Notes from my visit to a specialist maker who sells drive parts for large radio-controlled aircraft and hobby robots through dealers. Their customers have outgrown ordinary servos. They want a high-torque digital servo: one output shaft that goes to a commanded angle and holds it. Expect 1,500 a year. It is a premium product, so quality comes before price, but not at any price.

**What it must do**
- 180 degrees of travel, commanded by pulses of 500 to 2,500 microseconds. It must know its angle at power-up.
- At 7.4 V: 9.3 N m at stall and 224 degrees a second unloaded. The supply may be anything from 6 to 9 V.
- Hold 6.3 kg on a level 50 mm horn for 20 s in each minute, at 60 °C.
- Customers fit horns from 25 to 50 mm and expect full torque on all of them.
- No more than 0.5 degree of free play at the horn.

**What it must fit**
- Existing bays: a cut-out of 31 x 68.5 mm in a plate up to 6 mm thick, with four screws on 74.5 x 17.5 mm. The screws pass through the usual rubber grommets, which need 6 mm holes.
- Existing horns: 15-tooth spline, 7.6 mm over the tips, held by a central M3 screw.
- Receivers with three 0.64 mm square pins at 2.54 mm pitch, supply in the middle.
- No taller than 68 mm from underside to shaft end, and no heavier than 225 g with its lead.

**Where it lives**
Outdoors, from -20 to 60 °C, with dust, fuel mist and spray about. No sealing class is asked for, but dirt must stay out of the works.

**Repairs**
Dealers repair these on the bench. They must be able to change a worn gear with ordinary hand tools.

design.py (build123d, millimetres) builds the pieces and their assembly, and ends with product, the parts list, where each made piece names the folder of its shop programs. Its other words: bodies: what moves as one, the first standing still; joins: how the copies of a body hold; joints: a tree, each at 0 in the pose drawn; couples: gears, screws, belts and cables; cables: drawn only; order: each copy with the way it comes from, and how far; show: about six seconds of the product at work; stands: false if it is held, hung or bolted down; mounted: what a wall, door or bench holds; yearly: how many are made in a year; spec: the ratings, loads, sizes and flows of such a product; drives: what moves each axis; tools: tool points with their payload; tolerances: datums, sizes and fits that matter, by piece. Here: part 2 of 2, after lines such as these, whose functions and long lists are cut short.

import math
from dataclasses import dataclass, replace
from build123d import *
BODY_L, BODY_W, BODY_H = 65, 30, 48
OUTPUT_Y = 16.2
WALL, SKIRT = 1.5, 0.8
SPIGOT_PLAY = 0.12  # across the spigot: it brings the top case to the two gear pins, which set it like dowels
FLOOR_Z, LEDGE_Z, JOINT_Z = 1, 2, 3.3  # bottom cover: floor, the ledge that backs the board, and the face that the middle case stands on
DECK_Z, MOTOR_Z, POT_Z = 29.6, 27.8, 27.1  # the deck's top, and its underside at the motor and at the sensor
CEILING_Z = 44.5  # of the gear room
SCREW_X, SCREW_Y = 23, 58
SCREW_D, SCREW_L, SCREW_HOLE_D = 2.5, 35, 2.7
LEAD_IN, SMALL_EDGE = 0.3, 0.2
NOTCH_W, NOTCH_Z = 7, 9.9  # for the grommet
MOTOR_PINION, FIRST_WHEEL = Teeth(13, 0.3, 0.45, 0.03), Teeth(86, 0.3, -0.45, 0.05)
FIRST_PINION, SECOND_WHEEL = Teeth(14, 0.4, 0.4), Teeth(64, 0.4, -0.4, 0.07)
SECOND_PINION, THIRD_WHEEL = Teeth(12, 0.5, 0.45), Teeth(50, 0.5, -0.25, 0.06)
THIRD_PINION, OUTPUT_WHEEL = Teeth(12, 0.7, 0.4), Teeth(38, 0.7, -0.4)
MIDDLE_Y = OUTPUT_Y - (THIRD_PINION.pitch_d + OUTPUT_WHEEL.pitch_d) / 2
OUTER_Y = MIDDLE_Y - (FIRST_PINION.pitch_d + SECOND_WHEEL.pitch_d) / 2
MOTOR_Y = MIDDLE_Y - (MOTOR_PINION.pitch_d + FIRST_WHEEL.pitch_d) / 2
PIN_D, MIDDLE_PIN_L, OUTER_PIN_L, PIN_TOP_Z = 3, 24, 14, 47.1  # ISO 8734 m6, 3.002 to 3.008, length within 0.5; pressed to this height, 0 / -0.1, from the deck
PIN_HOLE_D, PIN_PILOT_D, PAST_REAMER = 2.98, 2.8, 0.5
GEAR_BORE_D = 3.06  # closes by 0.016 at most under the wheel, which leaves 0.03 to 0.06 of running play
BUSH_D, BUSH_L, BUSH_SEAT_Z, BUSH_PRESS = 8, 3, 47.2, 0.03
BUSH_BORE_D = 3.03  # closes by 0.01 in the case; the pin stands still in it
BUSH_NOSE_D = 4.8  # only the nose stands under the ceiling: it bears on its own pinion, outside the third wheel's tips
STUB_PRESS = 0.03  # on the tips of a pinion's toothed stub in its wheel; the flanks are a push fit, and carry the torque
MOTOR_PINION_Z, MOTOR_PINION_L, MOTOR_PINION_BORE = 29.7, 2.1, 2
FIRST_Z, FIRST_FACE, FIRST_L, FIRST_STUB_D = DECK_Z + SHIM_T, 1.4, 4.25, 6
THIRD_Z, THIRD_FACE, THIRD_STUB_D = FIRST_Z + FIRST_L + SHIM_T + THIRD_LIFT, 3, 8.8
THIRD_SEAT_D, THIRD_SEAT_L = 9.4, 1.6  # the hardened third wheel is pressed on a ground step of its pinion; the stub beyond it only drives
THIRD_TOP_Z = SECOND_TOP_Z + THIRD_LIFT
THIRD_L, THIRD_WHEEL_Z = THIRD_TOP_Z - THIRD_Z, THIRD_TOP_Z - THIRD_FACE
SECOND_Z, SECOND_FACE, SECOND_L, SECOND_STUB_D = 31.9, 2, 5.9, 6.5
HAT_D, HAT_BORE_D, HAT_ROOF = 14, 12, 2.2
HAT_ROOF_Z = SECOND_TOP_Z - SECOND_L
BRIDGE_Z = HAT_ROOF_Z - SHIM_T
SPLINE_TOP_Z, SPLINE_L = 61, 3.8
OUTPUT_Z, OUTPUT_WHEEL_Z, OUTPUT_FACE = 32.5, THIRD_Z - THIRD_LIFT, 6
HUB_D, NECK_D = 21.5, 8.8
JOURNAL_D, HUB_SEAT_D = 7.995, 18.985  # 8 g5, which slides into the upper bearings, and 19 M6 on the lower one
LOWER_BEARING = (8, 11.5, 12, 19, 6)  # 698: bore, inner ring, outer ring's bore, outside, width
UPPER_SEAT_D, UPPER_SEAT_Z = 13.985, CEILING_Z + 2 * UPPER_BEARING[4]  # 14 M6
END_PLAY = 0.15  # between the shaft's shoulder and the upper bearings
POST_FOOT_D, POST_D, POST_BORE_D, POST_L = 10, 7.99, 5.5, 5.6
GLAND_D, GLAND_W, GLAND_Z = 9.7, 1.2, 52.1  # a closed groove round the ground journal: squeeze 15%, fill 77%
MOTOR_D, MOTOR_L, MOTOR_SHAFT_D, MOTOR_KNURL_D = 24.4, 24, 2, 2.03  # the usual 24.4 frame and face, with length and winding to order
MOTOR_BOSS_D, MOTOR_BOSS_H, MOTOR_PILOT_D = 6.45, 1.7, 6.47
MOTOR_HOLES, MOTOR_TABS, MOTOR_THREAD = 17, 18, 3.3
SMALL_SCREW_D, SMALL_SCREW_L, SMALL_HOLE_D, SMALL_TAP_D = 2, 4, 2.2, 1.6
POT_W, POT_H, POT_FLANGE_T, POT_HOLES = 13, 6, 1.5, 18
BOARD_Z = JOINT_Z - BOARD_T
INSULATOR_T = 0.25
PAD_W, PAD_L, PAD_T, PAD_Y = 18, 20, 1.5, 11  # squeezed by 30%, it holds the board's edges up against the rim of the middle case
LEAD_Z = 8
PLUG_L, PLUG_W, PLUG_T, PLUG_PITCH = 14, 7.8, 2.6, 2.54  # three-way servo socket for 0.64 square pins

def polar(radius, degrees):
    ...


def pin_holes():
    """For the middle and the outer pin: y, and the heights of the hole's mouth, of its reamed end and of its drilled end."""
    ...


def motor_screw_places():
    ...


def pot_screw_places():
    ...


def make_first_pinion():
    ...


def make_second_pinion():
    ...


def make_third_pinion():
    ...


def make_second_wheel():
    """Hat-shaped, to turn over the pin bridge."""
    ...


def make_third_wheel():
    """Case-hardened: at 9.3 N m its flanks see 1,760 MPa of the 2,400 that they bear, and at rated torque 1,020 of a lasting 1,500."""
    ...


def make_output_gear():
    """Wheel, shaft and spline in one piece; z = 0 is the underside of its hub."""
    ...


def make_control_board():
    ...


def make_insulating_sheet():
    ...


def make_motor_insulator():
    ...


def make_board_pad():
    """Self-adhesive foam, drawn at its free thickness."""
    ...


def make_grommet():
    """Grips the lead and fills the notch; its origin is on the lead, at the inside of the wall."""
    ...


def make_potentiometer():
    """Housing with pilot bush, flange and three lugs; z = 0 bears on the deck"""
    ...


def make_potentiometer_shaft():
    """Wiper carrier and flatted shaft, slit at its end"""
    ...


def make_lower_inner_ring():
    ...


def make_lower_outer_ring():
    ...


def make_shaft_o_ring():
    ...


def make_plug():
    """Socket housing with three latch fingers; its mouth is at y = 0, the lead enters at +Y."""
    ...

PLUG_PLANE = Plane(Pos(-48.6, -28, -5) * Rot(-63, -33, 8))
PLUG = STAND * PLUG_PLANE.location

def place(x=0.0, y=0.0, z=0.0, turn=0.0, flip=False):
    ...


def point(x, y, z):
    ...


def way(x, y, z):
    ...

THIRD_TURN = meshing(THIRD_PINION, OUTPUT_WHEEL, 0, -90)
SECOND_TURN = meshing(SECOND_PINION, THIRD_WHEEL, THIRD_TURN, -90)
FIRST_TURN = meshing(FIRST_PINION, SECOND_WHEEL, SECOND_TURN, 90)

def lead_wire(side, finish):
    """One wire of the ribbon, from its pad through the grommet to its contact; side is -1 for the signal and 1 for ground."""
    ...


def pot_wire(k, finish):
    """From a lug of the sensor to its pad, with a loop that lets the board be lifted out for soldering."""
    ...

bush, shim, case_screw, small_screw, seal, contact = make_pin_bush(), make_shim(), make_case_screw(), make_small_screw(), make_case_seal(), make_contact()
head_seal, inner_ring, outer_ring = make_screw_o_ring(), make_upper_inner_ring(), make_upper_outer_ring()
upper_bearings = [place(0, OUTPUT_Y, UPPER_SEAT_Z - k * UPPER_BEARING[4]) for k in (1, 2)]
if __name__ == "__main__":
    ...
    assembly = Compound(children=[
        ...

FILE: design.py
        place(0, MIDDLE_Y, FIRST_Z, FIRST_TURN) * make_first_pinion(),  # First pinion-1
        place(0, OUTER_Y, SECOND_Z, SECOND_TURN) * make_second_wheel(),  # Second wheel-1
        place(0, OUTER_Y, HAT_ROOF_Z, SECOND_TURN) * make_second_pinion(),  # Second pinion-1
        place(0, MIDDLE_Y, THIRD_WHEEL_Z, THIRD_TURN) * make_third_wheel(),  # Third wheel-1
        place(0, MIDDLE_Y, THIRD_TOP_Z, THIRD_TURN, flip=True) * make_third_pinion(),  # Third pinion-1
        place(0, OUTPUT_Y, OUTPUT_Z) * make_output_gear(),  # Output gear-1
        place(0, OUTPUT_Y, OUTPUT_Z) * make_lower_inner_ring(),  # Lower bearing inner ring-1
        place(0, OUTPUT_Y, OUTPUT_Z) * make_lower_outer_ring(),  # Lower bearing outer ring-1
        *[at * inner_ring for at in upper_bearings],  # Upper bearing inner ring
        *[at * outer_ring for at in upper_bearings],  # Upper bearing outer ring
        place(0, OUTPUT_Y, GLAND_Z + GLAND_W / 2) * make_shaft_o_ring(),  # Shaft O-ring-1
        place(0, OUTPUT_Y, POT_Z) * make_potentiometer(),  # Potentiometer-1
        place(0, OUTPUT_Y, POT_Z) * make_potentiometer_shaft(),  # Potentiometer shaft-1
        *[place(x, y, POT_Z - POT_FLANGE_T, flip=True) * small_screw for x, y in pot_screw_places()],  # Sensor screw, thread lock
        place(0, MOTOR_Y, MOTOR_Z - MOTOR_L - INSULATOR_T) * make_motor_insulator(),  # Motor insulator-1
        place(z=BOARD_Z) * make_control_board(),  # Control board-1
        place(z=FLOOR_Z) * make_insulating_sheet(),  # Insulating sheet-1
        place(0, PAD_Y, FLOOR_Z + INSULATOR_T) * make_board_pad(),  # Board pad-1
        place(0, BODY_L / 2 - WALL, LEAD_Z) * make_grommet(),  # Grommet-1
        PLUG * make_plug(),  # Plug-1
        *[PLUG * Pos(k * PLUG_PITCH, 1, 0) * contact for k in (-1, 0, 1)],  # Plug contact
    ])

AXIS, ABOVE, BELOW = way(0, 0, 1), way(0, 0, 1), way(0, 0, -1)
MOTOR = "brushed iron-core DC motor 24.4 x 24, 7.4 V, 14900 rpm, stall 37 mN m at 8.5 A, knurled 2 mm shaft"
SENSOR = "potentiometer 5 kohm, linear, endless rotation, 4 mm flatted and slit shaft"
MR148 = "ball bearing MR148 8x14x3.5"
MOTOR_SCREWS, SENSOR_SCREWS = ([f"{name} screw, thread lock-{k}" for k in (1, 2)] for name in ("Motor", "Sensor"))
CONTACTS = [f"Plug contact-{k}" for k in (1, 2, 3)]
STALL_TORQUE, RATED_HORN, SHORTEST_HORN, HORN_Z = 9.3, 50, 25, SPLINE_TOP_Z - SPLINE_L / 2


def made(folder, material, finish):
    return {"folder": folder, "material": material, "finish": finish}


def hinge(name, body, y, z, **more):
    return {"name": name, "type": "hinge", "on": "case", "moves": body, "at": point(0, y, z), "axis": AXIS, **more}


def put(copies, side, travel):
    return {"put": copies, "from": side, "travel": travel}


def placed(within, *points):
    return [{"at": list(at), "place": within} for at in points]


def register(inset, z):
    """The four faces of a spigot or skirt."""
    x, y = BODY_W / 2 - inset, BODY_L / 2 - inset
    return placed(0.02, (x, 0, z), (-x, 0, z), (NOTCH_W, y, z), (NOTCH_W, -y, z))


def seat(y, diameter, z, size, position=0.02):
    """A bore or journal on the servo's centre line."""
    return {"at": [diameter / 2, y, z], "size": size, "position": position}


def stub_tolerances(teeth, stub_d, stub_l, length):
    """The stub's tips centre the wheel, and are ground true to the bore; the ground length sets the end float."""
    tip, bore, end = [*polar(stub_d / 2, 180 / teeth.count), stub_l - 0.5], [GEAR_BORE_D / 2, 0, stub_l], GEAR_BORE_D / 2 + 0.5
    return {"general": "ISO 2768-fH", "datums": [bore, [end, 0, 0]],
            "features": [{"at": bore, "size": [-0.006, 0]}, {"at": tip, "size": "h5", "position": 0.02}, *placed(0.02, (end, 0, length))]}


def socket_tolerances(teeth, stub_d, z, depth, size="H7"):
    """A wheel's teeth run true to the hole that centres it."""
    tip = [*polar((stub_d - STUB_PRESS) / 2, 180 / teeth.count), z + depth / 2]
    return {"general": "ISO 2768-fH", "datums": [[stub_d / 2 + 1, 0, z], tip], "features": [{"at": tip, "size": size, "position": 0.02}]}


product = {
    "name": "Giant-scale digital servo",
    "yearly": 1500,
    "pieces": {
        "Top case": made("top_case", "aluminium 6061-T6", "black anodised aluminium"),  # with a hot-surface symbol, 12 high, lasered on top of the gear cover
        "Middle case": made("middle_case", "aluminium 6061-T6", "black anodised aluminium"),
        "Bottom cover": made("bottom_cover", "aluminium 6061-T6", "black anodised aluminium"),
        "Output gear": made("output_gear", "case-hardening steel 16MnCr5", "steel"),
        "Third wheel": made("third_wheel", "case-hardening steel 16MnCr5", "steel"),
        "Third pinion": made("third_pinion", "case-hardening steel 16MnCr5", "steel"),
        "Second wheel": made("second_wheel", "alloy steel 42CrMo4", "steel"),
        "Second pinion": made("second_pinion", "case-hardening steel 16MnCr5", "steel"),
        "First wheel": made("first_wheel", "alloy steel 42CrMo4", "steel"),
        "First pinion": made("first_pinion", "case-hardening steel 16MnCr5", "steel"),
        "Motor pinion": made("motor_pinion", "alloy steel 42CrMo4", "steel"),
        "Pin bush": made("pin_bush", "brass C360", "brass"),
        "Control board": made("control_board", "FR4", "green plastic"),
        "Insulating sheet": made("insulating_sheet", "PET", "white plastic"),
        "Motor insulator": made("motor_insulator", "PET", "white plastic"),
        "Board pad": made("board_pad", "foam", "dark grey foam"),
        "Grommet": made("grommet", "rubber NBR", "black rubber"),
        "Motor stator": {"bought": MOTOR, "material": "steel", "finish": "zinc steel", "grams": 24,
                         "threads": [{"male": False, "d": SMALL_SCREW_D, "pitch": 0.4, "from": [x, 0, 0], "to": [x, 0, -MOTOR_THREAD]} for x, _ in motor_screw_places()]},
        "Motor rotor": {"bought": MOTOR, "material": "steel", "finish": "copper", "grams": 13},
        "Potentiometer": {"bought": SENSOR, "material": "PBT-GF30", "finish": "black plastic", "grams": 1.8},
        "Potentiometer shaft": {"bought": SENSOR, "material": "acetal (POM)", "finish": "black plastic", "grams": 0.4},
        "Lower bearing inner ring": {"bought": "BEARING 698"},
        "Lower bearing outer ring": {"bought": "BEARING 698"},
        "Upper bearing inner ring": {"bought": MR148, "material": "bearing steel 100Cr6", "finish": "steel", "grams": 0.55},
        "Upper bearing outer ring": {"bought": MR148, "material": "bearing steel 100Cr6", "finish": "steel", "grams": 1.3},
        "Middle pin": {"bought": "hardened dowel pin ISO 8734 3x24", "material": "bearing steel 100Cr6", "finish": "steel"},
        "Outer pin": {"bought": "hardened dowel pin ISO 8734 3x14", "material": "bearing steel 100Cr6", "finish": "steel"},
        "Shim": {"bought": "precision shim washer 3x4.5x0.3, thickness within 0.01", "material": "spring steel", "finish": "steel"},
        "Case screw": {"bought": "long servo case screw M2.5 x 35, pan head, cross recess", "material": "bolt steel 23MnB4", "finish": "zinc steel",
                       "threads": [{"male": True, "d": SCREW_D, "pitch": 0.45, "from": [0, 0, 12 - SCREW_L], "to": [0, 0, -SCREW_L]}]},
        "Motor screw, thread lock": {"bought": "ISO7045 M2x4"},
        "Sensor screw, thread lock": {"bought": "ISO7045 M2x4"},
        "Shaft O-ring": {"bought": "ORING 8x1", "material": "rubber NBR"},
        "Screw O-ring": {"bought": "ORING 2.5x0.6", "material": "rubber NBR"},
        "Case seal": {"bought": "NBR seal ring, 0.7 cord", "material": "rubber NBR", "finish": "black rubber"},
        "Plug": {"bought": "servo socket housing, 3-way, 2.54 pitch", "material": "PA6", "finish": "#4a4f57 plastic"},
        "Plug contact": {"bought": "crimp socket contact for 0.64 pins, 22 AWG", "material": "phosphor bronze", "finish": "brass", "grams": 0.08},
    },
    "bodies": {
        "case": ["Middle case-1"],
        "output": ["Output gear-1", "Lower bearing outer ring-1", "Upper bearing inner ring-1", "Upper bearing inner ring-2", "Potentiometer shaft-1"],
        "third gear": ["Third wheel-1", "Third pinion-1"],
        "second gear": ["Second wheel-1", "Second pinion-1"],
        "first gear": ["First wheel-1", "First pinion-1"],
        "rotor": ["Motor rotor-1", "Motor pinion-1"],
    },
    "joins": [
        ["Motor pinion-1", "Motor rotor-1", "press"],
        *[[f"{gear} pinion-1", f"{gear} wheel-1", "press"] for gear in ("First", "Second", "Third")],
        ["Middle pin-1", "Middle case-1", "press"],
        ["Outer pin-1", "Middle case-1", "press"],
        ["Pin bush-1", "Top case-1", "press"],
        ["Pin bush-2", "Top case-1", "press"],
        # The outer rings are pressed up to their shoulders; the inner rings slide on post and journal
        ["Lower bearing outer ring-1", "Output gear-1", "press"],
        ["Upper bearing outer ring-1", "Top case-1", "press"],
        ["Upper bearing outer ring-2", "Top case-1", "press"],
        ["Potentiometer shaft-1", "Output gear-1", "press"],
        ["Control board-1", "Motor stator-1", "solder"],
        ["Board pad-1", "Insulating sheet-1", "glue"],
    ],
    "joints": [
        hinge("output", "output", OUTPUT_Y, OUTPUT_WHEEL_Z, range=[-90, 90]),
        hinge("third gear", "third gear", MIDDLE_Y, THIRD_WHEEL_Z),
        hinge("second gear", "second gear", OUTER_Y, HAT_ROOF_Z),
        hinge("first gear", "first gear", MIDDLE_Y, FIRST_Z),
        hinge("rotor", "rotor", MOTOR_Y, MOTOR_Z),
    ],
    "couples": [
        {"follows": "third gear", "drive": "output", "ratio": -OUTPUT_WHEEL.count / THIRD_PINION.count, "between": ["Third pinion-1", "Output gear-1"]},
        {"follows": "second gear", "drive": "third gear", "ratio": -THIRD_WHEEL.count / SECOND_PINION.count, "between": ["Second pinion-1", "Third wheel-1"]},
        {"follows": "first gear", "drive": "second gear", "ratio": -SECOND_WHEEL.count / FIRST_PINION.count, "between": ["First pinion-1", "Second wheel-1"]},
        {"follows": "rotor", "drive": "first gear", "ratio": -FIRST_WHEEL.count / MOTOR_PINION.count, "between": ["Motor pinion-1", "First wheel-1"]},
    ],
    # At 7.4 V, through lead and bridge, the motor stalls at 7.8 A and 34 mN m; x 399 x 0.69 (four meshes and three gears on plain pins) that is 9.3 N m.
    # A third of it is rated: 2.8 A, for 20 s in each minute at 60 C ambient. Unloaded, 14,900 rpm / 399 = 224 degrees a second. The range is the controller's; the stops stand 3 degrees past it.
    "drives": [{"joint": "output", "by": ["Motor stator-1", "Motor rotor-1"], "rated": 3.1, "peak": STALL_TORQUE, "speed": 224, "brake": False}],
    # The rated torque holds 6.3 kg on a level horn of 50, which the user fits on the spline.
    "tools": [{"on": "Output gear-1", "at": point(RATED_HORN, OUTPUT_Y, HORN_Z), "payload_kg": 6.3}],
    # Rails. Supply: 6 to 9 V from the receiver or battery, 7.4 V nominal, 2.8 A rated, 7.8 A at most, through the plug's middle contact and the red wire;
    # its return is the brown wire. Logic: 5 V, 10 mA, from the board's regulator, for the controller, the current amplifier and the sensor.
    # Motor: the board's H-bridge, soldered straight to its two tabs. Command: the orange wire, 3.3 to 5 V, to the controller's pulse input.
    # Protection: the controller reads a shunt in the bridge's feed, and a thermistor beside the motor. Its current limit, set at test, holds 9.3 N m at any supply;
    # after 1 s at that current it folds back to the 3 A that plug and lead bear for good. It shuts the bridge off when the thermistor reads 85 C,
    # or when the winding, reckoned from that and the current, reaches 130 C.
    # Sensor: red, white and black wires from its lugs to 5 V, the controller's analogue input and ground. There is no brake or stop button.
    # The position loop and these limits are the controller's firmware, which is loaded through the board's test pads and isn't part of this design
    "cables": [
        lead_wire(-1, "#ffb400 plastic"), lead_wire(0, "#e01e28 plastic"), lead_wire(1, "#5a3030 plastic"),
        pot_wire(0, "red plastic"), pot_wire(1, "white plastic"), pot_wire(2, "black plastic"),
    ],
    # Not listed as steps: teeth and pins are greased, the lead is threaded through the grommet, and all six wires are soldered to the board before it goes in
    "order": [
        {"put": ["Middle case-1"]},
        # The press's ram stops on the deck, so the pins stand to height whatever their length.
        put(["Middle pin-1", "Outer pin-1"], ABOVE, 20),
        {"group": "motor", "steps": [{"put": ["Motor stator-1", "Motor rotor-1"]}, put(["Motor pinion-1"], ABOVE, 6)]},
        put(["@motor"], BELOW, 35),
        put(MOTOR_SCREWS, ABOVE, 25),
        put(["Potentiometer-1", "Potentiometer shaft-1"], BELOW, 40),
        put(SENSOR_SCREWS, BELOW, 30),
        put(["Shim-1", "Shim-2"], ABOVE, 20),
        {"group": "first gear", "steps": [{"put": ["First wheel-1"]}, put(["First pinion-1"], ABOVE, 6)]},
        put(["@first gear"], ABOVE, 20),
        {"group": "second gear", "steps": [{"put": ["Second wheel-1"]}, put(["Second pinion-1"], ABOVE, 6)]},
        put(["@second gear"], ABOVE, 20),
        put(["Shim-3"], ABOVE, 25),
        # The sensor's shaft stands free above the post: its flat is set toward the cable end, and the index spot shows how the socket lies.
        {"group": "output", "steps": [{"put": ["Output gear-1"]}, put(["Lower bearing inner ring-1", "Lower bearing outer ring-1"], BELOW, 9)]},
        put(["@output"], ABOVE, 20),
        {"group": "third gear", "steps": [{"put": ["Third wheel-1"]}, put(["Third pinion-1"], BELOW, 6)]},
        put(["@third gear"], ABOVE, 28),
        put(["Case seal-1"], ABOVE, 34),
        {"group": "top", "steps": [
            {"put": ["Top case-1"]},
            put(["Pin bush-1", "Pin bush-2"], BELOW, 22),
            put(["Shaft O-ring-1"], BELOW, 28),
            *[put([f"Upper bearing inner ring-{k}", f"Upper bearing outer ring-{k}"], BELOW, 26) for k in (1, 2)],
        ]},
        put(["@top"], ABOVE, 34),
        put(["Grommet-1"], BELOW, 12),
        put(["Motor insulator-1"], BELOW, 8),
        put(["Control board-1"], BELOW, 15),
        put(["Case seal-2"], BELOW, 8),
        {"group": "bottom", "steps": [{"put": ["Bottom cover-1"]}, put(["Insulating sheet-1"], ABOVE, 8), put(["Board pad-1"], ABOVE, 8)]},
        put(["@bottom"], BELOW, 10),
        put([f"Screw O-ring-{k}" for k in (1, 2, 3, 4)], BELOW, 6),
        put([f"Case screw-{k}" for k in (1, 2, 3, 4)], BELOW, 40),
        # The contacts are crimped on the lead and latch behind the plug's fingers; crimps and lances aren't drawn
        {"group": "plug", "steps": [{"put": ["Plug-1"]}, put(CONTACTS, way(*PLUG_PLANE.y_dir), 15)]},
        put(["@plug"], way(*-PLUG_PLANE.y_dir), 15),
    ],
    "show": [
        {"move": {"output": 90}, "seconds": 1.2},
        {"move": {"output": -90}, "seconds": 2},
        {"move": {"output": 45}, "seconds": 1.6},
        {"move": {"output": 0}, "seconds": 1.2},
    ],
    "stands": False,
    "mounted": ["Top case-1"],
    "spec": {"grams": 187.5, "volts": 7.4, "watts": 21, "celsius": [-20, 60], "ambient": 60, "mates": [["Output gear-1", "M3"]],
             "loads": [{"joint": "output", "newton_metres": STALL_TORQUE},
                       {"on": "Output gear-1", "newtons": round(1000 * STALL_TORQUE / SHORTEST_HORN), "way": way(1, 0, 0), "at": point(0, OUTPUT_Y, HORN_Z)}]},
    # Each case half has its seats, thrust faces and register cut in one set-up, and measured from its joint face.
    "tolerances": {
        "First pinion": stub_tolerances(FIRST_PINION, FIRST_STUB_D, FIRST_FACE, FIRST_L),
        "Second pinion": stub_tolerances(SECOND_PINION, SECOND_STUB_D, HAT_ROOF, SECOND_L),
        "Third pinion": stub_tolerances(THIRD_PINION, THIRD_SEAT_D, THIRD_FACE, THIRD_L),
        "First wheel": socket_tolerances(FIRST_PINION, FIRST_STUB_D, 0, FIRST_FACE),
        "Second wheel": socket_tolerances(SECOND_PINION, SECOND_STUB_D, HAT_ROOF_Z - SECOND_Z, HAT_ROOF),
        "Third wheel": socket_tolerances(THIRD_PINION, THIRD_SEAT_D, 0, THIRD_SEAT_L, "H6"),
        "Motor pinion": {"general": "ISO 2768-fH", "features": [{"at": [MOTOR_PINION_BORE / 2, 0, MOTOR_PINION_L / 2], "size": "H7"}]},
        "Pin bush": {"general": "ISO 2768-fH", "datums": [[BUSH_NOSE_D / 2, 0, BUSH_L], [(BUSH_D + BUSH_PRESS) / 2, 0, BUSH_L / 2]], "features": [
            {"at": [(BUSH_D + BUSH_PRESS) / 2, 0, BUSH_L / 2], "size": "h6"},
            seat(0, BUSH_BORE_D, BUSH_L / 2, "H7", 0.01),
            *placed(0.03, (BUSH_NOSE_D / 2 - LEAD_IN, 0, 0)),
        ]},
        "Top case": {"general": "ISO 2768-fH", "datums": [[BODY_W / 2 - SKIRT - 0.4, 0, DECK_Z], [UPPER_SEAT_D / 2, OUTPUT_Y, UPPER_SEAT_Z - 2], [BUSH_D / 2, OUTER_Y, BUSH_SEAT_Z - 1]], "features": [
            seat(OUTPUT_Y, UPPER_SEAT_D, UPPER_SEAT_Z - 2, "H6"),
            seat(OUTPUT_Y, GLAND_D, GLAND_Z + GLAND_W / 2, "H9", 0.04),
            *[seat(y, BUSH_D, BUSH_SEAT_Z - 1, "H6") for y in (MIDDLE_Y, OUTER_Y)],
            *placed(0.04, (PIN_D, MIDDLE_Y, BUSH_SEAT_Z), (PIN_D, OUTER_Y, BUSH_SEAT_Z), (UPPER_SEAT_D / 2 - 0.5, OUTPUT_Y, UPPER_SEAT_Z)),
            *register(SKIRT, DECK_Z - 1),
        ]},
        "Middle case": {"general": "ISO 2768-fH", "datums": [[SCREW_X / 2, 0, DECK_Z], [POST_D / 2, OUTPUT_Y, OUTPUT_Z + 2], [PIN_HOLE_D / 2, OUTER_Y, BRIDGE_Z - 2]], "features": [
            seat(OUTPUT_Y, POST_D, OUTPUT_Z + 2, "h7", 0.03),
            *[seat(y, PIN_HOLE_D, z - 2, "H7") for y, z, *_ in pin_holes()],
            seat(MOTOR_Y, MOTOR_PILOT_D, MOTOR_Z + 1, "H7", 0.04),
            seat(OUTPUT_Y, POST_BORE_D, DECK_Z, "H7", 0.04),
            *placed(0.04, (PIN_D, OUTER_Y, BRIDGE_Z), (POST_D / 2 + 0.5, OUTPUT_Y, OUTPUT_Z)),
            *register(SKIRT + SPIGOT_PLAY / 2, DECK_Z - 1),
            *register(SKIRT + SPIGOT_PLAY / 2, JOINT_Z + 1),
        ]},
        "Bottom cover": {"general": "ISO 2768-fH", "features": register(SKIRT, JOINT_Z + 1)},
        "Output gear": {"general": "ISO 2768-fH", "datums": [[JOURNAL_D / 2, 0, UPPER_SEAT_Z - OUTPUT_Z - 2], [HUB_SEAT_D / 2 - 0.5, 0, LOWER_BEARING[4]]], "features": [
            {"at": [JOURNAL_D / 2, 0, UPPER_SEAT_Z - OUTPUT_Z - 2], "size": "h5", "ra": 0.4},
            seat(0, HUB_SEAT_D, 2, "H6", 0.01),
            *placed(0.05, ((NECK_D + JOURNAL_D) / 4, 0, CEILING_Z - END_PLAY - OUTPUT_Z)),
        ]},
    },
}
